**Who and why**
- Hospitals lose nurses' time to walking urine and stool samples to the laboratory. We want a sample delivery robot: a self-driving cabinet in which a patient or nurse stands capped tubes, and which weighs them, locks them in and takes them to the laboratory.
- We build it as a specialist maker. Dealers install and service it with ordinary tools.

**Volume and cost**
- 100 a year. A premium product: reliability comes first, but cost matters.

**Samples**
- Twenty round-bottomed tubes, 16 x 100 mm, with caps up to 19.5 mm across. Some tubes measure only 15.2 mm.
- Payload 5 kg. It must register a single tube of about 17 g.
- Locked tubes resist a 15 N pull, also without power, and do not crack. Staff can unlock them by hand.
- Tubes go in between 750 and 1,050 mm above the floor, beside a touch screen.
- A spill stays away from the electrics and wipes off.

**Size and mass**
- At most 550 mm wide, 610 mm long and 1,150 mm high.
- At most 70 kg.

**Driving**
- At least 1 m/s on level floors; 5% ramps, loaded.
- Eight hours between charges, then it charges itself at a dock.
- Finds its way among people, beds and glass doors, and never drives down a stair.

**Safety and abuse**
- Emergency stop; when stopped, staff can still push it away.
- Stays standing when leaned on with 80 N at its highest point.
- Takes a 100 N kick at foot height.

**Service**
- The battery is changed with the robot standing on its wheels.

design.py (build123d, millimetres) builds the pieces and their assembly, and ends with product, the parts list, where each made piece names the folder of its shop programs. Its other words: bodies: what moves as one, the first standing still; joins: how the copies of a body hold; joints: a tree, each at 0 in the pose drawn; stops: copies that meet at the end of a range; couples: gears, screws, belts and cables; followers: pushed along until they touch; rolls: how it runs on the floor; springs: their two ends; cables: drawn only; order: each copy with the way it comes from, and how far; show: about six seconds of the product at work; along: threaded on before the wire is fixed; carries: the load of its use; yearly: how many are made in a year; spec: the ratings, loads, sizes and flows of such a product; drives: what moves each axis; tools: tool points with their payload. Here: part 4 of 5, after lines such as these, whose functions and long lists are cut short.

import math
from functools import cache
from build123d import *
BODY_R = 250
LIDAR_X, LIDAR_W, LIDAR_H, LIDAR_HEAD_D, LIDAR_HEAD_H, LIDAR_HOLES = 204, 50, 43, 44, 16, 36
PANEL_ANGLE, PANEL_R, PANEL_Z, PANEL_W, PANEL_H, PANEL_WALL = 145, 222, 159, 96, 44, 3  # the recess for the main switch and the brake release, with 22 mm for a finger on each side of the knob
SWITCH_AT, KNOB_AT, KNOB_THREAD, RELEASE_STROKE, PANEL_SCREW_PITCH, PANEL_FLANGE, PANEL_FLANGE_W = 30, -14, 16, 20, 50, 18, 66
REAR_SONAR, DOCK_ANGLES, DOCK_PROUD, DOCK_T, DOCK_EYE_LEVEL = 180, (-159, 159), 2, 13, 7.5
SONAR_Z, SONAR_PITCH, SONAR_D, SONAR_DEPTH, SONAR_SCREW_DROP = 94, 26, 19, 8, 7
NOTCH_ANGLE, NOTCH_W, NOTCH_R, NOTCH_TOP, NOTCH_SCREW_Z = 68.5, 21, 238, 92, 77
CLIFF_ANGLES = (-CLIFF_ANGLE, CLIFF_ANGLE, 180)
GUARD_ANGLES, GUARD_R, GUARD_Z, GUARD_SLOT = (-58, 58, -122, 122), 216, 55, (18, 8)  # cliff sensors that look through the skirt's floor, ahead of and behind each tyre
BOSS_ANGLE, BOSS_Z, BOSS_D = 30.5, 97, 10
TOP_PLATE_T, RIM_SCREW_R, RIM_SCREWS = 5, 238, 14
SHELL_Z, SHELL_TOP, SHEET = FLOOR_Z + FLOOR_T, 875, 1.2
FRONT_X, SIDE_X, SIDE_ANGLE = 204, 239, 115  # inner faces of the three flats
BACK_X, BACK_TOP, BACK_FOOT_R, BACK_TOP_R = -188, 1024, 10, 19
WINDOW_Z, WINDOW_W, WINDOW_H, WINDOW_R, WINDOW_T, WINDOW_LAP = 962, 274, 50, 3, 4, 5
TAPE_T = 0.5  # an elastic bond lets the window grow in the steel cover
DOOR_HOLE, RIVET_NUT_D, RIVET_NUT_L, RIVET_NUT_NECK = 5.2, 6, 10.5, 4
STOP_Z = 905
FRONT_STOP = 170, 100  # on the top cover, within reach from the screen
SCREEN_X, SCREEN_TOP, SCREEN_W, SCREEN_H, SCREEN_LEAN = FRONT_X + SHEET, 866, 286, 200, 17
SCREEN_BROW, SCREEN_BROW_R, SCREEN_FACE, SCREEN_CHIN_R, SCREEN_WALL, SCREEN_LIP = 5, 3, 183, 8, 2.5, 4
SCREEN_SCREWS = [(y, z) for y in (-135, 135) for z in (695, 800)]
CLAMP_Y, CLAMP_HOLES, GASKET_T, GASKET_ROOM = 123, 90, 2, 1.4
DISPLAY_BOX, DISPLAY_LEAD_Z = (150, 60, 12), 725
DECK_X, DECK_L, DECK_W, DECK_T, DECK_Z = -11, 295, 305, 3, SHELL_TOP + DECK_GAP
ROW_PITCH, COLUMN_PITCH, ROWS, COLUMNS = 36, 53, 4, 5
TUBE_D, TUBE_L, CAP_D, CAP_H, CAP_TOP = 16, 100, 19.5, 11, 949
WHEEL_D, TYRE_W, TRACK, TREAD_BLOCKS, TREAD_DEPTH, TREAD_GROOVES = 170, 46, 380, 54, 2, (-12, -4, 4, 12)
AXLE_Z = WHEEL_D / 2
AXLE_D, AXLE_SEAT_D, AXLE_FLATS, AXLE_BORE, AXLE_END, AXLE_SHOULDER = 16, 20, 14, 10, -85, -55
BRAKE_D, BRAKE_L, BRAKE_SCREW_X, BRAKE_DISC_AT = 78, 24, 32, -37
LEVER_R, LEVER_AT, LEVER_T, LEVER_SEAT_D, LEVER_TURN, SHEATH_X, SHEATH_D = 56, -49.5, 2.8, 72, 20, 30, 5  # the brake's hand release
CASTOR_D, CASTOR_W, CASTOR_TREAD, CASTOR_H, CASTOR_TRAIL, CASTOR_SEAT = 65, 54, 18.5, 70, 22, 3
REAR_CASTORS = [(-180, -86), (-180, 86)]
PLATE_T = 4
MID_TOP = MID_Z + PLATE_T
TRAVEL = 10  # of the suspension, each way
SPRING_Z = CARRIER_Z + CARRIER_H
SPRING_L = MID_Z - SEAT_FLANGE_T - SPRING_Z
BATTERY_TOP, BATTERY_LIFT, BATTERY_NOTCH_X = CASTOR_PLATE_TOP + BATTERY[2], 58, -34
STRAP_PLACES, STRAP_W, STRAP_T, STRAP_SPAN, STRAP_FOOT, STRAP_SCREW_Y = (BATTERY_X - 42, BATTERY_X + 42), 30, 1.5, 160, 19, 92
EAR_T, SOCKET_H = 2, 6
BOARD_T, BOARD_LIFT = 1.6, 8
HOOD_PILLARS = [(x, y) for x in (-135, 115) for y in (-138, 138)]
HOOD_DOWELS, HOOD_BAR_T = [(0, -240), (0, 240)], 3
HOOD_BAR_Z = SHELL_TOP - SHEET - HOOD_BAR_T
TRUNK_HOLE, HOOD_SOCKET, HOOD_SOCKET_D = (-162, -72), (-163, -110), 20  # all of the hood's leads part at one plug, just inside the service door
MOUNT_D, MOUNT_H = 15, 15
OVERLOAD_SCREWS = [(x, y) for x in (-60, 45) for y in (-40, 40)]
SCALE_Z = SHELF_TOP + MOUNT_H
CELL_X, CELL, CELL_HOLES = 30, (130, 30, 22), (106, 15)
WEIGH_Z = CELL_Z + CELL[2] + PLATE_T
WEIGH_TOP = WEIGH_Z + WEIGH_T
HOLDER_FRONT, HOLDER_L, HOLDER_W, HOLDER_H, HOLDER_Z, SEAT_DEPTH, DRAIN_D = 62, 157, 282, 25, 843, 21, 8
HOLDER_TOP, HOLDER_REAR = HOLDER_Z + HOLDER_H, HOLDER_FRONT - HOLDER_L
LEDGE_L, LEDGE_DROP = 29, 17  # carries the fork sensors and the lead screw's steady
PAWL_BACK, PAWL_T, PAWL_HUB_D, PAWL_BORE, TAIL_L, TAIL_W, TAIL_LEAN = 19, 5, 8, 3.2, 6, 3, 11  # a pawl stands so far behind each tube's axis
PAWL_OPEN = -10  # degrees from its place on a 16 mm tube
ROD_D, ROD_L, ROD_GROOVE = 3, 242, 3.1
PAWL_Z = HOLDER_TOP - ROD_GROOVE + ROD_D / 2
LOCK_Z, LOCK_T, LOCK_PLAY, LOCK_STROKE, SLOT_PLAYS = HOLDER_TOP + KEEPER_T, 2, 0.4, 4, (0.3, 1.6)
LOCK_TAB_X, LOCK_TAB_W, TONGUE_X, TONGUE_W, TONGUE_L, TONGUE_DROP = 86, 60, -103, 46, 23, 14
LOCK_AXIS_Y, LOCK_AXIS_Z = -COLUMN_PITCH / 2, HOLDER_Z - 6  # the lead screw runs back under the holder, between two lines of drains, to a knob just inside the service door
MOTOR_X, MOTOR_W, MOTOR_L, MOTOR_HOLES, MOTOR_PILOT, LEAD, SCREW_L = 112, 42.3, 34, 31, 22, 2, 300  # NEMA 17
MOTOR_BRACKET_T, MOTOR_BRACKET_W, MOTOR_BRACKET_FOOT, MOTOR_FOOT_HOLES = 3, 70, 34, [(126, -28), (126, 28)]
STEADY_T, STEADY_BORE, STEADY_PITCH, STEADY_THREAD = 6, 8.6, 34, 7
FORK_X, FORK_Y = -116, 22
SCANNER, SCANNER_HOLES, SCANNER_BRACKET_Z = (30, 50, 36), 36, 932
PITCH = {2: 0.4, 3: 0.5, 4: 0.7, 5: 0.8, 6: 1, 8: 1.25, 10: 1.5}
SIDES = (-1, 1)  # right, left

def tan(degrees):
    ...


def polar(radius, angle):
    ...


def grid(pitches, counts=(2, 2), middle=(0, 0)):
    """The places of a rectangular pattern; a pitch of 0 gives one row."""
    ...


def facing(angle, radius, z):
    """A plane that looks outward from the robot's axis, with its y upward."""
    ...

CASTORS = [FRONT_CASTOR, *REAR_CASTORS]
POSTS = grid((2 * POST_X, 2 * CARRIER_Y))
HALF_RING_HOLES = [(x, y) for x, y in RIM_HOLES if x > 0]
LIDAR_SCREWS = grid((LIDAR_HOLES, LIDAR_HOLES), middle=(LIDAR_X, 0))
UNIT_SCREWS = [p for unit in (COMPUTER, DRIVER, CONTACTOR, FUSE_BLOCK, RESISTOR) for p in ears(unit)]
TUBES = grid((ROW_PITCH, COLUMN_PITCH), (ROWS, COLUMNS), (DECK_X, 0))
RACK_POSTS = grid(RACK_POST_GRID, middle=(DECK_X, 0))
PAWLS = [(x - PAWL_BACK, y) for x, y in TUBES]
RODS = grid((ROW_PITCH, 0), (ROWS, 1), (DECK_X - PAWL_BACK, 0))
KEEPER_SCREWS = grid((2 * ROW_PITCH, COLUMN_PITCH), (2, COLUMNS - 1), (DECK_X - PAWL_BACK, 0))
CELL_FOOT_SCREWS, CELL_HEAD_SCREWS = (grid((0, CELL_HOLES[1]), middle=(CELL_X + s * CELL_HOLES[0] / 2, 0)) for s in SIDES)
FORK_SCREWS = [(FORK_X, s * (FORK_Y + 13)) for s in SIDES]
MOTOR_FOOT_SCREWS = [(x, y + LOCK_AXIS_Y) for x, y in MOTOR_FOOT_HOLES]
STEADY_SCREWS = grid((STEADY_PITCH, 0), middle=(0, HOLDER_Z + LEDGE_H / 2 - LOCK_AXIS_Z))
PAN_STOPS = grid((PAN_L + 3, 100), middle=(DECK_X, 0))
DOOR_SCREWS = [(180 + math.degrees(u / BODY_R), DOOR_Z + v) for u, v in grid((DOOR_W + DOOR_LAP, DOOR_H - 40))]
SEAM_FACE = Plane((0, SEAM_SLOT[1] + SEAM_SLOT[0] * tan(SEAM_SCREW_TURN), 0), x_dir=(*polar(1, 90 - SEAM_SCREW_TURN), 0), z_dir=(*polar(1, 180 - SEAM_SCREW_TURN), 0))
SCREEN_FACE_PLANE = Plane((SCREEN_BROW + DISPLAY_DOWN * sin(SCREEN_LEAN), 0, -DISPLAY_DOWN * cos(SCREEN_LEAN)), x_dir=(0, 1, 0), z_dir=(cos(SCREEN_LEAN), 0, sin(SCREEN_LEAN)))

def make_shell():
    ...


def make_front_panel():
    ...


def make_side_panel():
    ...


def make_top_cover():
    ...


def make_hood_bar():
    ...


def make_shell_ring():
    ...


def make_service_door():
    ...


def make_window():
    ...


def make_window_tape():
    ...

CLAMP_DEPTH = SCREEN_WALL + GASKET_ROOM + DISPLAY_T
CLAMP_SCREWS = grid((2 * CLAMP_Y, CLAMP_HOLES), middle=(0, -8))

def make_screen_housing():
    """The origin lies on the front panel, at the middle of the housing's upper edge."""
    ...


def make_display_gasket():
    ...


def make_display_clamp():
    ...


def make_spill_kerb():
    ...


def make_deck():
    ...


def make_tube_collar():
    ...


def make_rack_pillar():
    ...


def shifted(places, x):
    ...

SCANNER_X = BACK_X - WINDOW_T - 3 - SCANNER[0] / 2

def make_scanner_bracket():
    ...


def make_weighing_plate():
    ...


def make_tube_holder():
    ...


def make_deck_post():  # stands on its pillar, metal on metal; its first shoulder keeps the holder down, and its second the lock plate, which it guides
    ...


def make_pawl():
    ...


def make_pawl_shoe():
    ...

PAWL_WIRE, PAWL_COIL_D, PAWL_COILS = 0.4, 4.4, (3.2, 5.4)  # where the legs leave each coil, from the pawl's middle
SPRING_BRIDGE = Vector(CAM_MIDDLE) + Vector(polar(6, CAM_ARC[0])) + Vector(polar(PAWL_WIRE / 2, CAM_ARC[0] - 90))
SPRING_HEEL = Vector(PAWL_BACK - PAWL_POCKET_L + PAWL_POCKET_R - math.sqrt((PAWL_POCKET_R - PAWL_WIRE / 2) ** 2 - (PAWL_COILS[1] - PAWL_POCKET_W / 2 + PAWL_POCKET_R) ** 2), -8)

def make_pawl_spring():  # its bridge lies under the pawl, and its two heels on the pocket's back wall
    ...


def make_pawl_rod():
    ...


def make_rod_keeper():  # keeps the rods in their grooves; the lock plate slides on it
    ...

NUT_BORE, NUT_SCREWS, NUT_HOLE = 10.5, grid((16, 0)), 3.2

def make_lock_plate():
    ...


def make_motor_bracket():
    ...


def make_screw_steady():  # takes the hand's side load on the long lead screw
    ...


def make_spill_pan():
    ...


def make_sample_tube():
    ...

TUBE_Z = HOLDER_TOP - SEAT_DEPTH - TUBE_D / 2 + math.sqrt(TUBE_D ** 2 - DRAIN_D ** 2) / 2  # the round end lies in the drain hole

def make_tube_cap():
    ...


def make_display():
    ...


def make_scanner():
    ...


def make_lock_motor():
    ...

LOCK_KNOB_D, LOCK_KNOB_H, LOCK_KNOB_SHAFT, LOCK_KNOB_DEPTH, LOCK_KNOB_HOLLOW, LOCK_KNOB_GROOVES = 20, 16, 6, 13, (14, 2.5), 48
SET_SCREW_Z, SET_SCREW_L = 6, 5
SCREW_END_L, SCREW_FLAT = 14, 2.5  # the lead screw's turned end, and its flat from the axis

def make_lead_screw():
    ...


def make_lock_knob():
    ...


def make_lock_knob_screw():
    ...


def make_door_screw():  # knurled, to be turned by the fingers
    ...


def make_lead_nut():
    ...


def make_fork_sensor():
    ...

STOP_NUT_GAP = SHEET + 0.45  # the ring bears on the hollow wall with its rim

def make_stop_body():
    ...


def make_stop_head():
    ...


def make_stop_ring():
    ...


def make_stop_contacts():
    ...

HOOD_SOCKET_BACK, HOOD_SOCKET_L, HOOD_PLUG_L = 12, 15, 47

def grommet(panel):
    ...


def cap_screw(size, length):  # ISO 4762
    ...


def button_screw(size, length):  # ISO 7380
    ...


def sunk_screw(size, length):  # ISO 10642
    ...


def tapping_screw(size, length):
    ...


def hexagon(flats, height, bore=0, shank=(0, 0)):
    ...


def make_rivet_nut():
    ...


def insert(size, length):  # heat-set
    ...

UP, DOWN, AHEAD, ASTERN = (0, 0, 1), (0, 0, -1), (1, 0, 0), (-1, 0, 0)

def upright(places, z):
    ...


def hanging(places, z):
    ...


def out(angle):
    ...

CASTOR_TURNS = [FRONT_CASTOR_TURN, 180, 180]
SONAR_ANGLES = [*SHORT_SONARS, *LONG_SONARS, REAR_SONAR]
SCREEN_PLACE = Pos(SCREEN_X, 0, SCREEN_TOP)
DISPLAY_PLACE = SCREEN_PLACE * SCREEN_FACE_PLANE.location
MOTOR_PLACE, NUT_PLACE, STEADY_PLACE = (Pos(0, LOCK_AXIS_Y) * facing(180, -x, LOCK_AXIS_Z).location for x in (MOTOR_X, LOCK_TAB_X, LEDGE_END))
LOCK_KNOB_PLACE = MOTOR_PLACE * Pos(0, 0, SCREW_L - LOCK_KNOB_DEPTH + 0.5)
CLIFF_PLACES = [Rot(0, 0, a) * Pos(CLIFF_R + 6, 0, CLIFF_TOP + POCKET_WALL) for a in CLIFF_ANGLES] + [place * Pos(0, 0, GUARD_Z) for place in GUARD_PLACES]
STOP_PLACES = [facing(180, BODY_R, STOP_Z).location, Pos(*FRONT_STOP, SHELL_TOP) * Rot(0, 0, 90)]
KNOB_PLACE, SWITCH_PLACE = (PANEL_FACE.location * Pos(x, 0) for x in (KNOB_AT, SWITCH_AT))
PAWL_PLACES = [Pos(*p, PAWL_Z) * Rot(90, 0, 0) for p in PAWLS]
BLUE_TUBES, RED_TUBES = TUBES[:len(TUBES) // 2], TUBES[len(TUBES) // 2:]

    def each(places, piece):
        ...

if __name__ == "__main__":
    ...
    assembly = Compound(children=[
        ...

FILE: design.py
        *each(hanging(CELL_FOOT_SCREWS, SCALE_Z) + upright(CELL_HEAD_SCREWS, WEIGH_TOP), cap_screw(6, 20)),  # Load cell screw
        *each(upright(OVERLOAD_SCREWS, WEIGH_Z - 4), hexagon(8, 3.5, shank=(5, 30))),  # Overload screw
        *each(upright(OVERLOAD_SCREWS, SCALE_Z + PLATE_T), hexagon(8, 4.7, 5)),  # Overload nut
        Pos(0, 0, WEIGH_Z) * make_weighing_plate(),  # Weighing plate-1
        *each(upright(PAN_STOPS, WEIGH_TOP), button_screw(4, 8)),  # Pan stop screw
        Pos(DECK_X, 0, WEIGH_TOP) * make_spill_pan(),  # Spill pan-1
        *each(upright(RACK_POSTS, WEIGH_TOP), make_rack_pillar()),  # Rack pillar
        *each(hanging(RACK_POSTS, WEIGH_Z), cap_screw(4, 55)),  # Rack screw
        Pos(0, 0, HOLDER_Z) * make_tube_holder(),  # Tube holder-1
        *each(upright(RACK_POSTS, HOLDER_Z), make_deck_post()),  # Deck post
        *each([place * Pos(0, 0, -PAWL_T / 2) for place in PAWL_PLACES], make_pawl()),  # Pawl
        *each([place * Pos(0, 0, -PAWL_T / 2) for place in PAWL_PLACES], make_pawl_shoe()),  # Pawl shoe
        *each(PAWL_PLACES, make_pawl_spring()),  # Pawl spring
        *each([Pos(*p, PAWL_Z) * Rot(90, 0, 0) for p in RODS], make_pawl_rod()),  # Pawl rod
        Pos(0, 0, HOLDER_TOP) * make_rod_keeper(),  # Rod keeper-1
        *each(upright(KEEPER_SCREWS, LOCK_Z), sunk_screw(3, 10)),  # Keeper screw
        Pos(0, 0, LOCK_Z) * make_lock_plate(),  # Lock plate-1
        NUT_PLACE * make_lead_nut(),  # Lead screw nut-1
        *each([NUT_PLACE * place for place in hanging(NUT_SCREWS, -3.5)], button_screw(3, 8)),  # Lead nut screw
        *each([NUT_PLACE * place * Rot(0, 0, 90) for place in upright(NUT_SCREWS, LOCK_T)], hexagon(5.5, 2.4, 3)),  # Tab nut
        Pos(0, LOCK_AXIS_Y, WEIGH_TOP) * make_motor_bracket(),  # Motor bracket-1
        *each(upright(MOTOR_FOOT_SCREWS, WEIGH_TOP + MOTOR_BRACKET_T), button_screw(4, 8)),  # Motor bracket screw
        MOTOR_PLACE * make_lock_motor(),  # Lock motor-1
        MOTOR_PLACE * make_lead_screw(),  # Lead screw-1
        STEADY_PLACE * make_screw_steady(),  # Lead screw steady-1
        *each([STEADY_PLACE * place for place in upright(STEADY_SCREWS, STEADY_T)], cap_screw(3, 12)),  # Steady screw
        LOCK_KNOB_PLACE * make_lock_knob(),  # Lock knob-1
        LOCK_KNOB_PLACE * Pos(0, LOCK_KNOB_SHAFT / 2 - SCREW_FLAT) * make_lock_knob_screw(),  # Lock knob screw-1
        *each([MOTOR_PLACE * place for place in upright(grid((MOTOR_HOLES, MOTOR_HOLES)), MOTOR_BRACKET_T)], button_screw(3, 6)),  # Lock motor screw
        *each([Pos(FORK_X, s * FORK_Y, HOLDER_TOP - LEDGE_DROP) * Rot(0, 0, 90 - 90 * s) for s in SIDES], make_fork_sensor()),  # Fork sensor
        *each(upright(FORK_SCREWS, HOLDER_TOP - LEDGE_DROP + 3), cap_screw(3, 10)),  # Fork sensor screw

        Location() * make_shell(),  # Shell-1
        Pos(0, 0, SHELL_Z) * make_shell_ring(),  # Shell ring-1
        Location() * make_front_panel(),  # Front panel-1
        *each([Rot(0, 0, s * SIDE_ANGLE) for s in SIDES], make_side_panel()),  # Side panel
        Location() * make_top_cover(),  # Top cover-1
        *each([Pos(x, 0, HOOD_BAR_Z) for x, _ in HOOD_PILLARS[::2]], make_hood_bar()),  # Hood bar
        *each(upright(HOOD_PILLARS, HOOD_BAR_Z + HOOD_BAR_T), sunk_screw(4, 12)),  # Hood screw
        Pos(0, 0, SHELL_TOP) * make_spill_kerb(),  # Spill kerb-1
        facing(0, BACK_X, WINDOW_Z).location * make_window(),  # Window-1
        facing(0, BACK_X - SHEET - TAPE_T, WINDOW_Z).location * make_window_tape(),  # Window tape-1
        Location() * make_scanner_bracket(),  # Code reader bracket-1
        Pos(SCANNER_X, 0, SCANNER_BRACKET_Z) * make_scanner(),  # Code reader-1
        *each(hanging(grid((0, SCANNER_HOLES), middle=(SCANNER_X, 0)), SCANNER_BRACKET_Z - STRAP_T), button_screw(3, 6)),  # Code reader screw
        *each(STOP_PLACES, make_stop_body()),  # Emergency stop body
        *each(STOP_PLACES, make_stop_head()),  # Emergency stop head
        *each([STOP_PLACES[0], STOP_PLACES[1] * Pos(0, 0, STOP_NUT_GAP - SHEET)], make_stop_ring()),  # Emergency stop nut
        *each(STOP_PLACES, make_stop_contacts()),  # Emergency stop contacts
        Location() * make_service_door(),  # Service door-1
        *each([facing(a, BODY_R - 0.05, z).location for a, z in DOOR_SCREWS], make_rivet_nut()),  # Door rivet nut
        *each([facing(a, BODY_R + SHEET, z).location for a, z in DOOR_SCREWS], make_door_screw()),  # Door screw
        SCREEN_PLACE * make_screen_housing(),  # Screen housing-1
        DISPLAY_PLACE * Pos(0, 0, -SCREEN_WALL - GASKET_T) * make_display_gasket(),  # Display gasket-1
        DISPLAY_PLACE * Pos(0, 0, -SCREEN_WALL - GASKET_ROOM) * make_display(),  # Touch display-1
        *each([DISPLAY_PLACE * Pos(s * CLAMP_Y, -8, -CLAMP_DEPTH - 2) * Rot(0, 0, 90 - 90 * s) for s in SIDES], make_display_clamp()),  # Display clamp
        *each([DISPLAY_PLACE * place for place in hanging(CLAMP_SCREWS, -CLAMP_DEPTH - 2)], tapping_screw(2.9, 8)),  # Display clamp screw
        *each([facing(180, -SCREEN_X, z).location * Pos(-y, 0) for y, z in SCREEN_SCREWS], insert(4, 6)),  # Screen insert
        *each([facing(180, -FRONT_X, z).location * Pos(-y, 0) for y, z in SCREEN_SCREWS], button_screw(4, 8)),  # Screen screw
        facing(0, FRONT_X, DISPLAY_LEAD_Z).location * grommet(SHEET),  # Panel grommet-1

        Pos(0, 0, DECK_Z) * make_deck(),  # Deck-1
        *each(upright(TUBES, DECK_Z + DECK_T), make_tube_collar()),  # Tube collar
        *each(upright(RACK_POSTS, DECK_Z + DECK_T), sunk_screw(4, 10)),  # Deck screw
        *each(upright(TUBES, TUBE_Z), make_sample_tube()),  # Sample tube
        *each(upright(BLUE_TUBES, TUBE_Z), make_tube_cap()),  # Blue cap
        *each(upright(RED_TUBES, TUBE_Z), make_tube_cap()),  # Red cap
    ])


# ================================================================ product
WHITE, BLACK, STEEL = "#f2f4f6 paint", "#1c1d1f plastic", "zinc steel"
ALU, SHEET_ALU, S235, DC01 = "aluminium 6061-T6", "aluminium 5052-H32", "mild steel S235", "steel DC01"


def made(name, material, finish, **more):
    return {name: {"folder": name.lower().replace(" ", "_"), "material": material, "finish": finish, **more}}


def bought(name, sold_as, material, finish, grams, **more):
    return {name: {"bought": sold_as, "material": material, "finish": finish, "grams": grams, **more}}


def standard(sold_as, *names, **more):
    return {name: {"bought": sold_as, **more} for name in names}


def thread(size, places, start, end, male=False, pitch=None):
    return [{"male": male, "d": size, "pitch": pitch or PITCH[size], "from": [*p, start], "to": [*p, end]} for p in places]


def copies(name, last, first=1):
    return [f"{name}-{k}" for k in range(first, last + 1)]


def share(k, *counts):
    """The k-th set of copies, from (name, copies a set) pairs."""
    return [copy for name, count in counts for copy in copies(name, count * (k + 1), count * k + 1)]


AXIS = [(0, 0)]
HUB_MOTOR = "frameless outer-rotor hub motor 116 x 20, 27 slots, 30 poles, 24 V 200 W, 7 N m"
ENCODER = "magnetic encoder board, 1024 lines, 5 V"
BRAKE = "thin spring-applied brake 5 N m, 24 V 6 W, 78 x 24, with a lever for release by hand"
RELEASE = "pull knob for two Bowden cables, 20 mm stroke, turn to lock, thread M16, with an NC contact of 1 A"
HOOD_CONNECTOR = "keyed circular connector, 12 poles of 5 A, panel socket M20 for walls to 4 mm, and cable plug"
TERMINAL = "crimp ring terminal M4, blue, 1.5-2.5 mm2"
CASTOR = "quiet twin-wheel swivel castor, 65 mm wheels, stem M10 x 15, 50 kg"
LIDAR = "2D lidar scanner 270 degrees, 10 m, 10 Hz, with motor and encoder, 12 V 3 W"
SONAR = "ultrasonic sensor pair 40 kHz, RS-485, 12 V"
STEPPER = "lead screw stepper motor NEMA 17 x 34, Tr8 x 2, 300 long, end turned to 6 with a flat, 12 V 1.3 A"
LOCK_KNOB = "control knob with set screw, 20 x 16, 6 mm shaft, aluminium"
SET_SCREW_THREAD = {"d": 3, "pitch": PITCH[3], "from": [0, -LOCK_KNOB_SHAFT / 2, SET_SCREW_Z], "to": [0, -LOCK_KNOB_SHAFT / 2 - SET_SCREW_L, SET_SCREW_Z]}
STOP = "emergency stop mushroom switch for a 22 mm hole, turn to release, two NC contacts of 10 A, front sealed to IP65"

PIECES = {
    **made("Bottom plate", S235, "black paint"), **made("Guide post", "hardened shaft steel", "steel"), **made("Castor spacer", ALU, "aluminium"),
    **made("Front castor plate", S235, STEEL), **made("Rear castor plate", S235, STEEL), **made("Lower column", ALU, "aluminium"),
    **made("Battery pad", "foam", "dark grey foam"), **made("Battery strap", DC01, STEEL),
    **made("Axle", "steel C45", "blackened steel"), **made("Hub shell", ALU, "#3c4048 anodised aluminium"), **made("Hub cover", ALU, "#3c4048 anodised aluminium"),
    **made("Wheel carrier", ALU, "aluminium"), **made("Guide tube", ALU, "aluminium"), **made("Axle beam", "structural steel S355", STEEL),
    **made("Wheel spring", "spring steel", "steel"), **made("Spring seat", "acetal (POM)", "white plastic"),
    **made("Lidar deck", S235, STEEL), **made("Upper column", ALU, "aluminium"), **made("Skirt hanger", S235, STEEL), **made("Lidar collar", "PA12", BLACK),
    **made("Lidar shield", "PA12", WHITE), **made("Switch panel", "PA12", BLACK), **made("Contact block", "PA12", BLACK),
    **made("Power board", "FR4", "green"), **made("Rack board", "FR4", "green"),
    **made("Skirt", "ABS", BLACK), **made("Short sonar bezel", "PA12", "#141516 plastic"), **made("Long sonar bezel", "PA12", "#141516 plastic"),
    **made("Screw pocket", "PA12", BLACK), **made("Cliff sensor pocket", "PA12", BLACK), **made("Skirt boss", "ABS", BLACK), **made("Light ring", "acrylic", "#00f0f0 plastic"),
    **made("Cliff sensor seat", "PA12", BLACK), **made("LED carrier", "ABS", "white plastic"), **made("Cover lap", "ABS", "white plastic"),
    **made("Front cover", "ABS", WHITE), **made("Rear cover", "ABS", WHITE), **made("Cover ring", "ABS", "white plastic"), **made("Left slot liner", "PA12", WHITE), **made("Right slot liner", "PA12", WHITE),
    **made("Upper sonar bezel", "PA12", BLACK), **made("Front seam lug", "PA12", "white plastic"), **made("Rear seam lug", "PA12", "white plastic"), **made("Charging strip", "brass C260", "nickel"),
    **made("Top plate", SHEET_ALU, "#222326 paint"), **made("Waist spacer", ALU, "aluminium"), **made("Waist segment", "PA12", BLACK), **made("Floor plate", S235, "#222326 paint"),
    **made("Frame post", "aluminium 6063-T6", "aluminium"), **made("Shelf", SHEET_ALU, "aluminium"), **made("Hood pillar", ALU, "aluminium"),
    **made("Scale base", SHEET_ALU, "aluminium"), **made("Load cell spacer", SHEET_ALU, "aluminium"), **made("Weighing plate", SHEET_ALU, "aluminium"),
    **made("Spill pan", "ABS", "white plastic"), **made("Rack pillar", ALU, "aluminium"), **made("Tube holder", "acetal (POM)", "black plastic"), **made("Deck post", ALU, "aluminium"),
    **made("Lock plate", "stainless steel 304", "stainless steel"), **made("Pawl", "stainless steel 304", "stainless steel"), **made("Pawl shoe", "rubber NBR", "black rubber"),
    **made("Pawl rod", "stainless steel 304", "stainless steel"), **made("Rod keeper", "acetal (POM)", "white plastic"), **made("Spill kerb", "rubber EPDM", "black rubber"),
    **made("Motor bracket", "stainless steel 304", "stainless steel"), **made("Lead screw steady", "acetal (POM)", "white plastic"),
    **made("Shell", DC01, WHITE), **made("Shell ring", S235, WHITE), **made("Front panel", DC01, WHITE), **made("Side panel", DC01, WHITE), **made("Top cover", DC01, WHITE),
    **made("Hood bar", S235, WHITE), **made("Code reader bracket", DC01, WHITE), **made("Service door", DC01, WHITE), **made("Window", "acrylic", "#12123c plastic"),
    **made("Window tape", "foam", "black foam"), **made("Screen housing", "PA12", "#2b2b2a paint"), **made("Display gasket", "foam", "black foam"), **made("Display clamp", SHEET_ALU, "aluminium"),
    **made("Deck", SHEET_ALU, "#2a2c30 paint"), **made("Tube collar", "acetal (POM)", BLACK),

    **bought("Castor stem", CASTOR, "zinc steel", STEEL, 28, threads=thread(10, AXIS, 0, 15, True)), **bought("Castor hood", CASTOR, "pa6", BLACK, 40), **bought("Castor wheel", CASTOR, "pa6", "#2c2d30 plastic", 28),
    **bought("Battery", "LiFePO4 battery 25.6 V 20 Ah, 40 A, with protection board, thermistor, charge gauge on CAN and diode-guarded charge socket", "cells in a plastic case", "#1f5fb4 plastic", 5000),
    **bought("Lead grommet", "oval rubber grommet for a slot 14 x 9", "rubber", "black rubber", 0.3), **bought("Axle grommet", "rubber sleeve grommet, hole 10, cable 8", "rubber", "black rubber", 0.4),
    **bought("Stator key", "round-ended feather key 6 x 6 x 14 to DIN 6885 A", "steel C45", "steel", 4),
    **bought("Hub motor stator", HUB_MOTOR, "laminated silicon steel", "steel", 630), **bought("Hub motor windings", HUB_MOTOR, "copper", "copper", 300),
    **bought("Hub motor rotor", HUB_MOTOR, "steel ring with neodymium magnets", "nickel", 330), **bought("Hall board", HUB_MOTOR, "glass-epoxy board", "green", 2),
    **bought("Encoder reader", ENCODER, "glass-epoxy board", "green", 8), **bought("Pole ring", "multipole ring magnet 54 x 42 x 2, 64 poles", "bonded ferrite", "dark grey plastic", 7),
    **bought("Tyre", "solid rubber tyre 170 x 46, block tread, for a 130 rim", "rubber", "#1e1f20 rubber", 470),
    **bought("Brake body", BRAKE, "mild steel S235", STEEL, 600, threads=thread(5, grid((2 * BRAKE_SCREW_X, 0)), AXLE_SHOULDER, AXLE_SHOULDER + 7.5)), **bought("Brake disc", BRAKE, "lined steel disc", "black", 50),
    **bought("Brake lever", BRAKE, "mild steel S235", STEEL, 20),
    **bought("Brake release body", RELEASE, "zinc", "nickel", 45, threads=thread(KNOB_THREAD, AXIS, 0, -14, True, 1)), **bought("Brake release knob", RELEASE, "pa6 on a steel rod", "yellow plastic", 20),
    **bought("Brake release nut", RELEASE, "brass", "nickel", 4, threads=thread(KNOB_THREAD, AXIS, 0, 3, pitch=1)),
    **bought("Post washer", "thick washer to DIN 7349 for M5, 15 x 2", "mild steel S235", STEEL, 2.4),
    **bought("Guide bush", "flanged plain bush 10 x 12 x 12, flange 15, plastic", "filled pa6 with solid lubricant", "dark grey plastic", 0.7),
    **bought("Travel buffer", "polyurethane spring tube 17 x 9.7 x 14, 80 Shore A", "rubber", "#d9a520 rubber", 3),
    **bought("Lidar body", LIDAR, "aluminium case", BLACK, 110, threads=thread(3, shifted(LIDAR_SCREWS, LIDAR_X), 0, 6)), **bought("Lidar head", LIDAR, "pc", "#101012 plastic", 25),
    **bought("Computer", "passively cooled navigation computer 12 V 15 W, with inertial sensor, CAN and Wi-Fi", "aluminium case", "#55585c paint", 650),
    **bought("Motor driver", "dual servo driver for hub motors, 24 V, 2 x 15 A, 30 A peak, CAN, with safe torque off", "aluminium case", "black paint", 430),
    **bought("Contactor", "DC contactor 50 A with a mirror contact, coil 24 V 3 W", "pa6", "grey plastic", 140), **bought("Fuse block", "two-pole fuse block with 40 A and 7.5 A fuses", "pa6", "#b02020 plastic", 110),
    **bought("Braking resistor", "braking resistor 5 ohm 50 W in an aluminium case", "aluminium case", "#c8a040 paint", 70),
    **bought("Board spacer", "hexagon standoff M3 x 8, male and female, brass", "brass", "brass", 1.6, threads=thread(3, AXIS, BOARD_LIFT, 2) + thread(3, AXIS, 0, -6, True)),
    **bought("Deck grommet", "push-in rubber grommet, hole 25, bore 19, 4 mm panel", "rubber", "black rubber", 3), **bought("Top plate grommet", "push-in rubber grommet, hole 25, bore 19, 5 mm panel", "rubber", "black rubber", 3),
    **bought("Floor grommet", "push-in rubber grommet, hole 25, bore 19, 3 mm panel", "rubber", "black rubber", 3), **bought("Panel grommet", "push-in rubber grommet, hole 25, bore 19, 1.2 mm panel", "rubber", "black rubber", 2),
    **bought("Sonar", SONAR, "ABS", "#121212 plastic", 16, threads=thread(2, [(0, -SONAR_SCREW_DROP)], 0, -5)), **bought("Sonar cans", SONAR, "aluminium", "#e4e6ea paint", 4),
    **bought("Cliff sensor", "infrared cliff sensor, RS-485, 12 V", "ABS", BLACK, 3), **bought("LED strip", "LED strip 24 V 7 W, cyan, 7 x 1500, self-adhesive", "flexible board in silicone", "white plastic", 30, flexible=True),
    **bought("Dock receiver", "infrared receiver for a docking beacon, RS-485, 12 V", "ABS", BLACK, 1),
    **bought("Charging stud", "brass countersunk socket screw M4 x 25", "brass", "brass", 2.8, threads=thread(4, AXIS, -2.5, -25, True)),
    **bought("Charging stud sleeve", "brass spacer 8 x 4.3 x 14", "brass", "brass", 4.2), **bought("Charging stud nut", "brass hexagon nut M4", "brass", "brass", 0.8, threads=thread(4, AXIS, 0, 3.2)),
    **bought("Charging terminal", TERMINAL, "copper, tinned", "tin", 0.74), **bought("Charging terminal sleeve", TERMINAL, "pvc", "blue plastic", 0.09),
    **bought("Hood socket", HOOD_CONNECTOR, "zinc", "nickel", 20, threads=thread(HOOD_SOCKET_D, AXIS, 0, HOOD_SOCKET_L, True, 1)),
    **bought("Hood socket nut", HOOD_CONNECTOR, "brass", "nickel", 3, threads=thread(HOOD_SOCKET_D, AXIS, 0, 3, pitch=1)),
    **bought("Hood plug", HOOD_CONNECTOR, "zinc", "nickel", 42, threads=thread(HOOD_SOCKET_D, AXIS, 8, HOOD_SOCKET_L, pitch=1)),
    **bought("Main switch", "round rocker switch, hole 20, on-off, 10 A 250 V", "pa6", "black plastic", 6),
    **bought("Door screw", "knurled thumb screw M4 x 12, head 16 x 9.5, stainless steel", "stainless steel 304", "stainless steel", 9, threads=thread(4, AXIS, 0, -12, True)),
    **bought("Door rivet nut", "blind rivet nut M4, flush head, for a 6 mm hole and walls of 0.5 to 3 mm", "mild steel S235", STEEL, 1, threads=thread(4, AXIS, -RIVET_NUT_NECK, -RIVET_NUT_L)),
    **bought("Pawl spring", "double torsion spring, stainless wire 0.4, 2 x 5 turns of 4.4, 11 N mm wound up by 90 degrees", "stainless spring steel 301", "stainless steel", 0.2, flexible=True),
    **bought("Speaker", "boxed loudspeaker 8 ohm 2 W", "ABS", "black plastic", 45),
    **bought("Rubber mount", "rubber buffer mount 15 x 15 M4, two tapped holes", "rubber on steel plates", "black rubber", 7, threads=thread(4, AXIS, 0, 5) + thread(4, AXIS, MOUNT_H, MOUNT_H - 5)),
    **bought("Load cell", "single-point load cell 20 kg, 130 x 30 x 22, 2 mV/V", "aluminium", "aluminium", 180, threads=thread(6, grid(CELL_HOLES), 0, CELL[2])),
    **bought("Lock motor", STEPPER, "laminated steel", "black paint", 215, threads=thread(3, grid((MOTOR_HOLES, MOTOR_HOLES)), 0, -4.5)),
    **bought("Lead screw", STEPPER, "stainless steel 304", "steel", 105, threads=thread(8, AXIS, 3, SCREW_L - SCREW_END_L, True, LEAD)),
    **bought("Lock knob", LOCK_KNOB, "aluminium", "aluminium", 11.3, threads=[{"male": False, **SET_SCREW_THREAD}]),
    **bought("Lock knob screw", LOCK_KNOB, "steel", "blackened steel", 0.21, threads=[{"male": True, **SET_SCREW_THREAD}]),
    **bought("Lead screw nut", "flanged lead screw nut Tr8 x 2, brass", "brass", "brass", 12, threads=thread(8, AXIS, -5, 10, pitch=LEAD)),
    **bought("Fork sensor", "slotted optical end switch, 5 mm gap, 5 V", "pc", "black plastic", 2),
    **bought("Code reader", "fixed barcode reader, USB, 5 V 1.5 W", "ABS", "black plastic", 60, threads=thread(3, grid((0, SCANNER_HOLES)), 0, 7)),
    **bought("Emergency stop body", STOP, "pa6", "yellow plastic", 12, threads=thread(22, AXIS, 0, -13, True, 1)), **bought("Emergency stop head", STOP, "pa6", "red plastic", 14),
    **bought("Emergency stop nut", STOP, "pa6", "black plastic", 2, threads=thread(22, AXIS, -STOP_NUT_GAP, -STOP_NUT_GAP - 6, pitch=1)), **bought("Emergency stop contacts", STOP, "pa6", "grey plastic", 28),
    **bought("Touch display", "10.1 inch open-frame touch panel computer, 12 V 8 W", "glass and aluminium", "#4d9bf0 plastic", 620),
    # A tube is weighed with its sample.
    **bought("Sample tube", "sample tube 16 x 100, round bottom", "PS", "clear", 15, prop=True),
    **bought("Blue cap", "push-on cap for a 16 mm sample tube, blue", "HDPE", "#3a8fe0 plastic", 1.6, prop=True), **bought("Red cap", "push-on cap for a 16 mm sample tube, red", "HDPE", "#d63a2a plastic", 1.6, prop=True),

    # Screws and nuts that clamp metal to metal are set with medium thread lock, except those of the door, deck, hood, covers and battery straps.
    **standard("BEARING 6903", "Wheel bearing inner ring", "Wheel bearing outer ring"), **standard("ORING 113x1.5", "Hub seal"), **standard("INSERT M4x6", "Screen insert"),
    **standard("INSERT M4x8", "Rim insert"), **standard("INSERT M3x5", "Seam insert", "Contact block insert"), **standard("ISO4762 M3x12", "Seam screw", "Steady screw"), **standard("ISO7380 M5x12", "Post screw"),
    **standard("ISO2338 6x40", "Waist dowel"), **standard("ISO2338 6x12", "Hood dowel", "Battery pin"),
    **standard("ISO4032 M10", "Castor nut"), **standard("ISO4032 M5", "Overload nut"), **standard("ISO4032 M3", "Tab nut"), **standard("ISO4017 M5x30", "Overload screw"),
    **standard("ISO4762 M2x8", "Sonar screw", finish="blackened steel"), **standard("ISO4762 M3x10", "Hub screw", "Fork sensor screw"), **standard("ISO4762 M4x55", "Rack screw"),
    **standard("ISO4762 M5x25", "Axle beam screw"), **standard("ISO4762 M5x35", "Brake screw"), **standard("ISO4762 M6x16", "Lidar deck screw", "Upper column screw"),
    **standard("ISO4762 M6x20", "Load cell screw"), **standard("ISO4762 M8x16", "Waist bolt"), **standard("ISO4762 M8x20", "Frame screw"),
    **standard("ISO7380 M3x6", "Board screw", "Lock motor screw", "Code reader screw"), **standard("ISO7380 M3x8", "Lidar screw", "Lead nut screw"),
    **standard("ISO7380 M4x8", "Switch panel screw", "Strap screw", "Hanger screw", "Unit screw, thread lock", "Skirt screw", "Speaker screw", "Mount screw", "Pan stop screw", "Motor bracket screw", "Screen screw"),
    **standard("ISO7380 M4x12", "Skirt boss screw", "Hood pillar screw"), **standard("ISO7380 M6x16", "Tail column screw"), **standard("ISO7380 M6x40", "Column foot screw"),
    **standard("ISO10642 M3x8", "Charging strip screw"), **standard("ISO10642 M3x10", "Keeper screw"),
    **standard("ISO10642 M4x12", "Hood screw", "Rim screw", finish="blackened steel"), **standard("ISO10642 M4x10", "Deck screw", finish="blackened steel"),
    **standard("TAPPING 2.2x9.5", "Waist screw", finish="blackened steel"), **standard("TAPPING 2.9x8", "Display clamp screw"),
}

# ---------------------------------------------------------------- bodies and joints
HANDS = ("right", "left")
CASTOR_NAMES = ("front castor", "right rear castor", "left rear castor")
BODIES, DRIVES, JOINS, COUPLES = {"frame": ["Bottom plate-1"], "axle": ["Axle beam-1", *copies("Axle beam screw", 8)]}, [], [], []

JOINTS = [{"name": "suspension", "type": "slide", "on": "frame", "moves": "axle", "at": [0, 0, AXLE_Z], "axis": UP, "range": [-TRAVEL, TRAVEL]},
          {"name": "brake release", "type": "slide", "on": "frame", "moves": "release knob", "at": list(KNOB_PLACE.position), "axis": out(PANEL_ANGLE), "range": [0, RELEASE_STROKE],
           "holds_by": ["Brake release knob-1", "Brake release body-1"]}]
STOPS = [{"joint": "suspension", "at": at, "between": [f"Guide bush-{bush}", f"Travel buffer-{buffer}"]} for at, bush, buffer in ((-TRAVEL, 1, 1), (TRAVEL, 3, 5))]
SPRINGS = [{"copy": f"Wheel spring-{k}", "from": ["frame", [*post, SPRING_Z + SPRING_L]], "to": ["axle", [*post, SPRING_Z]]} for k, post in enumerate(POSTS, 1)]

for k, (hand, side) in enumerate(zip(HANDS, SIDES)):
    n, wheel, lever = k + 1, f"{hand} wheel", f"{hand} brake lever"
    BODIES["axle"] += share(k, ("Wheel carrier", 1), ("Guide tube", 2), ("Guide bush", 4), ("Axle", 1), ("Lead grommet", 1), ("Axle grommet", 1), ("Stator key", 1), ("Hub motor stator", 1),
                            ("Hub motor windings", 1), ("Encoder reader", 1), ("Hall board", 1), ("Wheel bearing inner ring", 2), ("Brake body", 1), ("Brake screw", 2))
    BODIES[wheel] = share(k, ("Hub shell", 1), ("Tyre", 1), ("Hub cover", 1), ("Hub seal", 1), ("Hub screw", 6), ("Hub motor rotor", 1), ("Pole ring", 1), ("Wheel bearing outer ring", 2), ("Brake disc", 1))
    BODIES[lever] = [f"Brake lever-{n}"]
    JOINTS += [{"name": wheel, "type": "hinge", "on": "axle", "moves": wheel, "at": [0, side * TRACK / 2, AXLE_Z], "axis": [0, 1, 0]},
               {"name": lever, "type": "hinge", "on": "axle", "moves": lever, "at": [0, side * (TRACK / 2 + LEVER_AT), AXLE_Z], "axis": [0, 1, 0], "range": [0, LEVER_TURN]}]
    COUPLES += [{"follows": lever, "drive": "brake release", "ratio": LEVER_TURN / RELEASE_STROKE, "cable": True}]
    DRIVES += [{"joint": wheel, "by": [f"Hub motor stator-{n}", f"Hub motor rotor-{n}"], "rated": 7, "peak": 18, "speed": 810, "brake": True}]
    # Stator, magnet ring and guide tubes are bonded with retaining compound. Tyre and grommets hold by their own stretch, and the bushes
    # are sold oversize but drawn as fitted: all stand as pressed
    JOINS += [*[[f"{name}-{n}", f"Axle-{n}", "press"] for name in ("Stator key", "Lead grommet", "Axle grommet")], [f"Hub motor stator-{n}", f"Axle-{n}", "glue"], [f"Encoder reader-{n}", f"Hub motor stator-{n}", "glue"],
              [f"Pole ring-{n}", f"Hub cover-{n}", "glue"], [f"Hub motor rotor-{n}", f"Hub shell-{n}", "glue"], [f"Tyre-{n}", f"Hub shell-{n}", "press"],
              [f"Wheel bearing outer ring-{2 * k + 1}", f"Hub cover-{n}", "press"], [f"Wheel bearing outer ring-{2 * k + 2}", f"Hub shell-{n}", "press"],
              [f"Hall board-{n}", f"Hub motor stator-{n}", "glue"], *[[guide, f"Wheel carrier-{n}", "glue"] for guide in share(k, ("Guide tube", 2))],
              *[[bush, guide, "press"] for bush, guide in zip(share(k, ("Guide bush", 4)), 2 * share(k, ("Guide tube", 2)))]]

for k, (name, place, turn) in enumerate(zip(CASTOR_NAMES, CASTORS, CASTOR_TURNS)):
    trail = polar(CASTOR_TRAIL, turn)
    BODIES[name] = [f"Castor hood-{k + 1}"]
    JOINTS += [{"name": f"{name} swivel", "type": "hinge", "on": "frame", "moves": name, "at": [*place, CASTOR_H], "axis": UP}]
    for j in (1, 2):
        BODIES[f"{name} wheel {j}"] = [f"Castor wheel-{2 * k + j}"]
        JOINTS += [{"name": f"{name} wheel {j}", "type": "hinge", "on": name, "moves": f"{name} wheel {j}", "at": [place[0] + trail[0], place[1] + trail[1], CASTOR_D / 2], "axis": out(turn - 90)}]

BODIES |= {"lidar head": ["Lidar head-1"], "lead screw": ["Lead screw-1", "Lock knob-1", "Lock knob screw-1"], "stop button": ["Emergency stop head-1"], "front stop button": ["Emergency stop head-2"], "release knob": ["Brake release knob-1"], "sample": ["Sample tube-16", "Red cap-6"],
           "lock": ["Lock plate-1", "Lead screw nut-1", *copies("Lead nut screw", 2), *copies("Tab nut", 2)]}
JOINTS += [{"name": "lidar", "type": "hinge", "on": "frame", "moves": "lidar head", "at": [LIDAR_X, 0, MID_TOP + LIDAR_H], "axis": UP},
           {"name": "tube lock", "type": "slide", "on": "frame", "moves": "lock", "at": [LOCK_TAB_X, LOCK_AXIS_Y, LOCK_AXIS_Z], "axis": AHEAD, "range": [0, LOCK_STROKE]},
           {"name": "lead screw", "type": "hinge", "on": "frame", "moves": "lead screw", "at": [MOTOR_X, LOCK_AXIS_Y, LOCK_AXIS_Z], "axis": AHEAD},
           {"name": "sample", "type": "slide", "on": "frame", "moves": "sample", "at": [*TUBES[15], TUBE_Z], "axis": UP, "range": [0, TUBE_L], "loose": True, "after": {"tube lock": LOCK_STROKE}},
           {"name": "stop button", "type": "slide", "on": "frame", "moves": "stop button", "at": [-BODY_R, 0, STOP_Z], "axis": AHEAD, "range": [0, 5], "holds_by": ["Emergency stop head-1", "Emergency stop body-1"]},
           {"name": "front stop button", "type": "slide", "on": "frame", "moves": "front stop button", "at": [*FRONT_STOP, SHELL_TOP], "axis": DOWN, "range": [0, 5], "holds_by": ["Emergency stop head-2", "Emergency stop body-2"]}]
STOPS += [{"joint": "tube lock", "at": at, "between": ["Lock plate-1", "Deck post-1"]} for at in (0, LOCK_STROKE)]
DRIVES += [{"joint": "lidar", "by": ["Lidar body-1", "Lidar head-1"], "rated": 0.005, "peak": 0.01, "speed": 3600},
           {"joint": "tube lock", "by": ["Lock motor-1", "Lead screw-1"], "rated": 120, "peak": 150, "speed": 10}]
COUPLES += [{"follows": "lead screw", "drive": "tube lock", "ratio": -360 / LEAD, "between": ["Lead screw-1", "Lead screw nut-1"]}]
FOLLOWERS = []

# A pawl's range ends on its tube; in an empty seat it turns 34 degrees further, until its tail meets the lock plate.
for n, (place, pivot) in enumerate(zip(PAWL_PLACES, PAWLS), 1):
    name = f"pawl {n}"
    heel, bridge = (list((place * Pos(point.X, point.Y, z)).position) for point, z in ((SPRING_HEEL, PAWL_COILS[1]), (SPRING_BRIDGE, 0)))
    BODIES[name] = [f"Pawl-{n}", f"Pawl shoe-{n}"]
    JOINTS += [{"name": name, "type": "hinge", "on": "frame", "moves": name, "at": [*pivot, PAWL_Z], "axis": [0, -1, 0], "range": [PAWL_OPEN, 0]}]
    SPRINGS += [{"copy": f"Pawl spring-{n}", "from": ["frame", heel], "to": [name, bridge]}]
    FOLLOWERS += [{"joint": name, "between": [f"Pawl-{n}", "Lock plate-1"], "toward": 1}]
    JOINS += [[f"Pawl shoe-{n}", f"Pawl-{n}", "glue"]]


def joined(how, host, *names):
    return [[name, host, how] for name in names]


CLIFF_HOLDERS = copies("Cliff sensor pocket", len(CLIFF_ANGLES)) + copies("Cliff sensor seat", len(GUARD_ANGLES))
RIM_INSERTS = [share(k, ("Rim insert", len(HALF_RING_HOLES))) for k in range(2)]
JOINS += [
    *[[f"Travel buffer-{k + 1}", f"Guide post-{k % 4 + 1}", "press"] for k in range(8)], *[[f"Battery pad-{k}", f"Battery strap-{k}", "glue"] for k in (1, 2)],
    *joined("glue", "Lidar collar-1", "Lidar deck-1", "Lidar shield-1"), *joined("snap", "Lidar deck-1", *copies("Deck grommet", 4)), ["Deck grommet-5", "Shelf-1", "snap"],
    ["Top plate grommet-1", "Top plate-1", "snap"], ["Floor grommet-1", "Floor plate-1", "snap"], ["Panel grommet-1", "Front panel-1", "snap"], ["Main switch-1", "Switch panel-1", "snap"],
    *joined("glue", "Skirt-1", *copies("Short sonar bezel", 4), *copies("Long sonar bezel", 2), *copies("Contact block", 2), *copies("Screw pocket", 2), *copies("Skirt boss", 2), *CLIFF_HOLDERS, "Light ring-1"),
    *[[f"Cliff sensor-{k}", holder, "glue"] for k, holder in enumerate(CLIFF_HOLDERS, 1)], *joined("glue", "Cover lap-1", "Light ring-1", "LED carrier-1"), ["LED strip-1", "LED carrier-1", "glue"], ["Sonar-7", "Upper sonar bezel-1", "glue"],
    *[[f"Dock receiver-{k}", f"Contact block-{k}", "glue"] for k in (1, 2)],
    # The half rings and the lugs are bonded while both covers stand in one jig, so that the screws need not pull them into place
    *joined("glue", "Front cover-1", "Cover ring-1", "Left slot liner-1", "Right slot liner-1", "Upper sonar bezel-1", *copies("Front seam lug", 4)), *joined("glue", "Rear cover-1", "Cover ring-2", *copies("Rear seam lug", 4)),
    # Rivet nuts are upset behind the wall with a setting tool
    *joined("crimp", "Shell-1", *copies("Door rivet nut", 4)),
    *joined("press", "Top plate-1", *copies("Waist dowel", 2)), *joined("press", "Floor plate-1", *copies("Hood dowel", 2)), *joined("press", "Rear castor plate-1", *copies("Battery pin", 6)),
    # TIG seams, ground flush outside with their corners broken; the bars and the bracket are stitched from inside
    *joined("weld", "Shell-1", "Shell ring-1", "Front panel-1", "Top cover-1", *copies("Side panel", 2)), *joined("weld", "Top cover-1", "Code reader bracket-1", *copies("Hood bar", 2)),
    *joined("glue", "Window tape-1", "Window-1", "Top cover-1"), ["Display gasket-1", "Screen housing-1", "glue"], ["Spill kerb-1", "Top cover-1", "glue"],
    # The inserts are melted in
    *joined("press", "Screen housing-1", *copies("Screen insert", 4)), *[[f"Seam insert-{k}", f"Front seam lug-{k}", "press"] for k in range(1, 5)],
    *[[f"Contact block insert-{k + 1}", f"Contact block-{k // 2 + 1}", "press"] for k in range(4)], *joined("press", "Cover ring-1", *RIM_INSERTS[0]), *joined("press", "Cover ring-2", *RIM_INSERTS[1]),
    ["Spill pan-1", "Weighing plate-1", "rests"], *joined("snap", "Deck-1", *copies("Tube collar", 20)),
    *joined("rests", "Tube holder-1", *copies("Sample tube", 15), *copies("Sample tube", 20, 17)),
    *[[cap, vial, "press"] for cap, vial in zip(copies("Blue cap", 10) + copies("Red cap", 10), copies("Sample tube", 20))],
]


# ---------------------------------------------------------------- order of assembly
def put(names, way=None, travel=40, **more):
    return {"put": [names] if isinstance(names, str) else names, **({"from": list(way), "travel": travel} if way else {}), **more}


def group(name, *steps):
    return {"group": name, "steps": list(steps)}


def wheel_unit(k):
    n, hand, outward, inward = k + 1, HANDS[k], (0, SIDES[k], 0), (0, -SIDES[k], 0)
    bearing = [[f"Wheel bearing inner ring-{j}", f"Wheel bearing outer ring-{j}"] for j in (2 * k + 1, 2 * k + 2)]
    return [
        group(f"{hand} stator", put(f"Axle-{n}"), put([f"Stator key-{n}", f"Lead grommet-{n}"], (-SIDES[k], 0, 0), 15), put([f"Hub motor stator-{n}", f"Hub motor windings-{n}"], outward, 50),
              put(f"Encoder reader-{n}", inward, 90), put(f"Hall board-{n}", inward, 20), put(f"Axle grommet-{n}", inward, 15)),
        group(f"{hand} hub cover", put(f"Hub cover-{n}"), put(bearing[0], outward), put(f"Pole ring-{n}", outward), put(f"Hub seal-{n}", outward)),
        group(f"{hand} hub motor", put(f"Hub shell-{n}"), put(bearing[1], inward, 50), put(f"Hub motor rotor-{n}", inward, 50), put(f"Tyre-{n}", inward, 50), put(f"@{hand} stator", inward, 60),
              put(f"@{hand} hub cover", inward, 80), put(share(k, ("Hub screw", 6)), inward, 15), put(share(k, ("Brake body", 1), ("Brake disc", 1), ("Brake lever", 1)), inward, 60)),
        group(f"{hand} wheel unit", put(f"Wheel carrier-{n}"), put(f"@{hand} hub motor", outward), put(share(k, ("Brake screw", 2)), inward)),
        *[group(f"guide {2 * k + j}", put(f"Guide tube-{2 * k + j}"), put(f"Guide bush-{4 * k + j}", DOWN, 15), put(f"Guide bush-{4 * k + j + 2}", UP, 15)) for j in (1, 2)],
    ]


def back(angle):
    return out(angle + 180)


def radially(name, places):
    return [put(f"{name}-{k}", out(angle), 15) for k, (angle, _) in enumerate(places, 1)]


def contact(k):
    n, outward, inward = k + 1, out(DOCK_ANGLES[k]), back(DOCK_ANGLES[k])
    return group(f"{HANDS[k]} contact", put(f"Contact block-{n}"), put(share(k, ("Contact block insert", 2)), outward, 15), put(f"Dock receiver-{n}", inward, 20), put(f"Charging strip-{n}", outward, 15),
                 put(share(k, ("Charging strip screw", 2), ("Charging stud", 1)), outward, 30), put(f"Charging stud sleeve-{n}", inward, 30),
                 put(share(k, ("Charging terminal", 1), ("Charging terminal sleeve", 1)), inward, 30), put(f"Charging stud nut-{n}", inward, 30))


def pawl_row(k):
    numbers = range(COLUMNS * k + 1, COLUMNS * (k + 1) + 1)
    return [*[group(f"pawl {n}", put(f"Pawl-{n}"), put(f"Pawl shoe-{n}", AHEAD, 10), put(f"Pawl spring-{n}", DOWN, 20)) for n in numbers],
            group(f"pawl row {k + 1}", put(f"Pawl rod-{k + 1}"), *[put(f"@pawl {n}", (0, 1, 0), ROD_L) for n in numbers])]


FACE_IN, OUT_OF_HOOD = tuple(-SCREEN_FACE_PLANE.z_dir), [[120, 0, 0], [0, 0, -500]]
BEZELS = [*copies("Short sonar bezel", 3), *copies("Long sonar bezel", 2), "Short sonar bezel-4"]
SEAM_WAYS = [(SEAM_FACE.z_dir.X, s * SEAM_FACE.z_dir.Y, 0) for s in SIDES]
ORDER = [
    *wheel_unit(0), *wheel_unit(1),
    group("lidar deck", put("Lidar deck-1"), put(copies("Deck grommet", 4), UP, 15), put(copies("Upper column", 5), UP), put(copies("Upper column screw", 5), DOWN, 20),
          put(copies("Skirt hanger", 4), DOWN), put(copies("Hanger screw", 4), UP, 15), put(["Lidar body-1", "Lidar head-1"], UP), put(copies("Lidar screw", 4), DOWN, 15), put("Lidar collar-1", UP, 70),
          put("Lidar shield-1", ASTERN, 10), put("Switch panel-1", DOWN, 20), put(copies("Switch panel screw", 2), DOWN, 15),
          put(["Main switch-1", "Brake release body-1", "Brake release knob-1"], out(PANEL_ANGLE), 80), put("Brake release nut-1", back(PANEL_ANGLE), 55),
          put(["Computer-1", "Motor driver-1", "Contactor-1", "Fuse block-1", "Braking resistor-1"], UP, 160), put(copies("Unit screw, thread lock", len(UNIT_SCREWS)), UP, 60),
          put(copies("Board spacer", 4), UP, 15), put("Power board-1", UP, 150), put(copies("Board screw", 4), UP, 15)),
    contact(0), contact(1),
    group("light ring", put("LED carrier-1"), put("Cover lap-1", UP, 20), put("LED strip-1", DOWN, 20), put("Light ring-1", DOWN, 20)),
    *[group(f"cover ring {k}", put(f"Cover ring-{k}"), put(inserts, UP, 15)) for k, inserts in enumerate(RIM_INSERTS, 1)],
    group("skirt", put("Skirt-1"), *[put(bezel, back(a), 20) for bezel, a in zip(BEZELS, SONAR_ANGLES)], *[put(f"@{hand} contact", back(a), 20) for hand, a in zip(HANDS, DOCK_ANGLES)],
          *[put(f"{name}-{k + 1}", back(s * angle), 30) for name, angle in (("Screw pocket", NOTCH_ANGLE), ("Skirt boss", BOSS_ANGLE)) for k, s in enumerate(SIDES)],
          *[put(pocket, back(a), 30) for pocket, a in zip(CLIFF_HOLDERS, CLIFF_ANGLES)], put(CLIFF_HOLDERS[len(CLIFF_ANGLES):], UP, 70), put(copies("Cliff sensor", len(CLIFF_PLACES)), UP, 70),
          *[step for k, a in enumerate(SONAR_ANGLES, 1) for step in (put([f"Sonar-{k}", f"Sonar cans-{k}"], back(a), 20), put(f"Sonar screw-{k}", out(a), 15))],
          put("@light ring", UP, 20)),
    group("front cover", put("Front cover-1"), put("Left slot liner-1", back(30), 30), put("Right slot liner-1", ASTERN, 30), put("Upper sonar bezel-1", ASTERN, 25), put(["Sonar-7", "Sonar cans-7"], ASTERN, 20),
          *[step for k, s in enumerate(SIDES) for step in (put(share(k, ("Front seam lug", 2)), (0, -s, 0), 25), put(share(k, ("Seam insert", 2)), SEAM_WAYS[k], 15))], put("@cover ring 1", UP, 20)),
    group("rear cover", put("Rear cover-1"), *[put(share(k, ("Rear seam lug", 2)), (0, -s, 0), 25) for k, s in enumerate(SIDES)], put("@cover ring 2", UP, 20)),
    group("top plate", put("Top plate-1"), put("Top plate grommet-1", UP, 15), put(copies("Waist dowel", 2), UP, 15), put(copies("Waist spacer", 4), UP), put(copies("Waist bolt", 4), DOWN, 20)),
    group("waist", put("Waist segment-1"), *[put(f"Waist segment-{k}", UP) for k in (2, 3, 4)], *[put(share(k, ("Waist screw", 2)), out(90 * k), 50) for k in range(4)]),
    group("upper frame", put("Floor plate-1"), put("Floor grommet-1", UP, 15), put(copies("Hood dowel", 2), UP, 15), put(copies("Frame post", 4), UP), put(copies("Frame screw", 4), DOWN, 25)),
    *[step for k in range(ROWS) for step in pawl_row(k)],
    group("tube holder", put("Tube holder-1"), *[put(f"@pawl row {k + 1}", UP, 25) for k in range(ROWS)], put("Rod keeper-1", UP, 15), put(copies("Keeper screw", len(KEEPER_SCREWS)), UP, 15)),
    group("lock", put("Lock plate-1"), put("Lead screw nut-1", AHEAD, 20), put(copies("Lead nut screw", 2), AHEAD, 15), put(copies("Tab nut", 2), ASTERN, 15)),
    group("lock drive", put("Motor bracket-1"), put(["Lock motor-1", "Lead screw-1"], AHEAD, SCREW_L + 20), put(copies("Lock motor screw", 4), ASTERN, 15)),
    group("scale", put("Scale base-1"), put(copies("Rubber mount", 4), DOWN, 20), put(copies("Mount screw", 8, 5), UP, 15), put("Load cell spacer-1", UP, 15), put("Load cell-1", UP),
          put(copies("Load cell screw", 2), DOWN, 25), put(copies("Overload nut", 4), UP, 15), put(copies("Overload screw", 4), UP), put("Load cell spacer-2", UP, 15), put("Weighing plate-1", UP, 15),
          put(copies("Load cell screw", 4, 3), UP, 25), put(copies("Pan stop screw", 4), UP, 15), put(copies("Rack pillar", 4), UP), put("@tube holder", UP), put("@lock", UP),
          put(copies("Deck post", 4), UP), put(copies("Rack screw", 4), DOWN, 60), put("@lock drive", AHEAD, SCREW_L + 40), put(copies("Motor bracket screw", 2), UP, 15),
          put("Lead screw steady-1", ASTERN, 70), put(copies("Steady screw", 2), ASTERN, 15), put(["Lock knob-1", "Lock knob screw-1"], ASTERN, 20),
          *[put(f"Fork sensor-{k + 1}", (0, s, 0), 20) for k, s in enumerate(SIDES)], put(copies("Fork sensor screw", 2), UP, 15)),
    group("shelf", put("Shelf-1"), put("Deck grommet-5", UP, 15), put("Hood socket-1", UP, 20), put("Hood socket nut-1", DOWN, 20), put(copies("Board spacer", 8, 5), UP, 15), put("Rack board-1", UP, 15), put(copies("Board screw", 8, 5), UP, 15),
          put("Speaker-1", UP), put(copies("Speaker screw", 2), UP), put("@scale", UP, 60), put(copies("Mount screw", 4), DOWN, 15), put(copies("Hood pillar", 4), UP), put(copies("Hood pillar screw", 4), DOWN, 15)),
    group("top cover", put("Top cover-1"), put(copies("Hood bar", 2), DOWN), put("Code reader bracket-1", DOWN, 20)),
    group("screen", put("Screen housing-1"), put(copies("Screen insert", 4), ASTERN, 15), put("Display gasket-1", FACE_IN, 70), put("Touch display-1", FACE_IN, 70),
          put(copies("Display clamp", 2), FACE_IN, 70), put(copies("Display clamp screw", 4), FACE_IN, 70)),
    group("window", put("Window-1"), put("Window tape-1", AHEAD, 15)),
    group("hood", put("Shell-1"), put("Shell ring-1", DOWN, 20), put("Front panel-1", AHEAD, 60), *[put(f"Side panel-{k + 1}", out(s * SIDE_ANGLE), 30) for k, s in enumerate(SIDES)], put("@top cover", UP, 170),
          *radially("Door rivet nut", DOOR_SCREWS), put("@window", path=[[-3, 0, 0], [0, 0, -150], *OUT_OF_HOOD]), put("Panel grommet-1", AHEAD, 15), put("@screen", AHEAD, 30), put(copies("Screen screw", 4), path=[[-100, 0, 0], [0, 0, -500]]),
          put("Code reader-1", path=[[0, 55, 0], [0, 0, -150], *OUT_OF_HOOD]), put(copies("Code reader screw", 2), DOWN, 15),
          put(["Emergency stop body-1", "Emergency stop head-1"], ASTERN, 30), put("Emergency stop nut-1", path=[[30, 0, 0], [0, 0, -100], *OUT_OF_HOOD]),
          put("Emergency stop contacts-1", path=[[5, 0, 0], [0, 0, -100], *OUT_OF_HOOD]),
          put(["Emergency stop body-2", "Emergency stop head-2"], UP, 30), put("Emergency stop nut-2", DOWN, 60), put("Emergency stop contacts-2", DOWN, 60)),
    *[group(f"battery strap {k}", put(f"Battery strap-{k}"), put(f"Battery pad-{k}", DOWN, 15)) for k in (1, 2)],
    group("rear castor plate", put("Rear castor plate-1"), put(copies("Battery pin", 6), UP, 15), put(copies("Lower column", 6, 5), UP), put(copies("Tail column screw", 2), DOWN, 20)),

    put("Bottom plate-1"), put(copies("Guide post", 4), UP), put(copies("Post washer", 4), DOWN, 15), put(copies("Post screw", 4), DOWN, 20), put(copies("Castor spacer", 4), UP, 20),
    put("Front castor plate-1", UP, 20), put("@rear castor plate", UP, 140), put(copies("Lower column", 4), UP), put(copies("Column foot screw", 4), DOWN, 45),
    put(share(0, ("Castor stem", 1), ("Castor hood", 1), ("Castor wheel", 2)), DOWN, 45), put("Castor nut-1", UP, 20),
    # The axle is put together on its posts, with the tyres packed to their running height. The guide tubes go in with slow retaining compound;
    # the deck fixes the posts, and only then are the beam's screws set, through the bottom plate, so that each carrier lies as its posts lead it.
    put(copies("Travel buffer", 4), UP, 140), put("Axle beam-1", UP, 140), *[put(f"@{hand} wheel unit", UP, 190) for hand in HANDS], *[put(f"@guide {k}", UP, 120) for k in range(1, 5)],
    put(copies("Travel buffer", 8, 5), UP, 70), put(copies("Wheel spring", 4), UP, 80), put(copies("Spring seat", 4), UP, 50),
    put("@lidar deck", UP, 120), put(copies("Post washer", 8, 5), UP, 15), put(copies("Post screw", 8, 5), UP, 20), put(copies("Lidar deck screw", 6), UP, 20),
    put(copies("Axle beam screw", 8), DOWN, 45),
    put("@skirt", DOWN, 140), put(copies("Skirt screw", 6, 3), DOWN, 15),
    *[put(f"{name}-{k + 1}", out(s * angle), 20) for name, angle in (("Skirt screw", NOTCH_ANGLE), ("Skirt boss screw", BOSS_ANGLE)) for k, s in enumerate(SIDES)],
    *[put(share(k, ("Castor stem", 1), ("Castor hood", 1), ("Castor wheel", 2)), DOWN, 45) for k in (1, 2)],
    *[put(f"Castor nut-{k}", path=[[0, 0, 20], [0, -y, 0], [0, 0, 260]]) for k, (_, y) in enumerate(REAR_CASTORS, 2)],
    put("@top plate", UP, 20), put(copies("Upper column screw", 10, 6), UP, 20),
    put("Battery-1", path=[[0, 0, BATTERY_LIFT], [-260, 0, 0]]), *[put(f"@battery strap {k}", path=[[0, 0, 45], [-200, 0, 0]]) for k in (2, 1)], put(copies("Strap screw", 4), UP, 15),
    # In service, a short hexagon key reaches the rim screws in the waist.
    put("@front cover", AHEAD, 280), put("@rear cover", ASTERN, 280), *[put(share(k, ("Seam screw", 2)), SEAM_WAYS[k], 90) for k in range(2)], put(copies("Rim screw", RIM_SCREWS), UP, 20),
    put("@waist", UP, 45), put("@upper frame", UP, 20), put(copies("Waist bolt", 8, 5), UP, 20), put("@shelf", UP, 20), put(copies("Frame screw", 8, 5), UP, 25),
    put("@hood", UP, 520), put(copies("Hood screw", 4), UP, 15), put("Spill kerb-1", UP, 15), put("Hood plug-1", path=[[0, 0, -16], [-120, 0, 0]]),
    group("deck", put("Deck-1"), put(copies("Tube collar", 20), UP, 15)), put("@deck", UP, 20), put(copies("Deck screw", 4), UP, 15),
    put("Spill pan-1", path=[[0, 0, 3], [-340, 0, 0]]), put("Service door-1", ASTERN, 50), *radially("Door screw", DOOR_SCREWS),
    put(copies("Sample tube", 20), UP, 50), put(copies("Blue cap", 10) + copies("Red cap", 10), UP, 15),
]

# ---------------------------------------------------------------- cables
BEND, SHEATH_BEND = 3.4, 8  # radius of a bend, in diameters
RED, GREY, BLUE = "red rubber", "grey rubber", "blue rubber"


def cable(d, *way, finish="black rubber", bend=BEND):
    """A cable along corners, which it rounds; a body's name holds for the corners that follow it."""
    body, corners = "frame", []
    for item in way:
        if isinstance(item, str):
            body = item
        else:
            corners.append((body, Vector(item)))
    runs = [(b - a).normalized() for (_, a), (_, b) in zip(corners, corners[1:])]
    through = [(*corners[0], runs[0])]
    for (body, corner), enter, leave in zip(corners[1:], runs, runs[1:]):
        tangent = bend * d * tan(enter.get_angle(leave) / 2)
        through += [(body, corner - enter * tangent, enter), (body, corner + leave * tangent, leave)]
    through += [(*corners[-1], runs[-1])]
    return {"d": d, "finish": finish, "through": [[body, list(point), list(run)] for body, point, run in through]}


def socket(unit, x, y):
    return unit[0][0] + x, unit[0][1] + y, MID_TOP + unit[1][2] + SOCKET_H
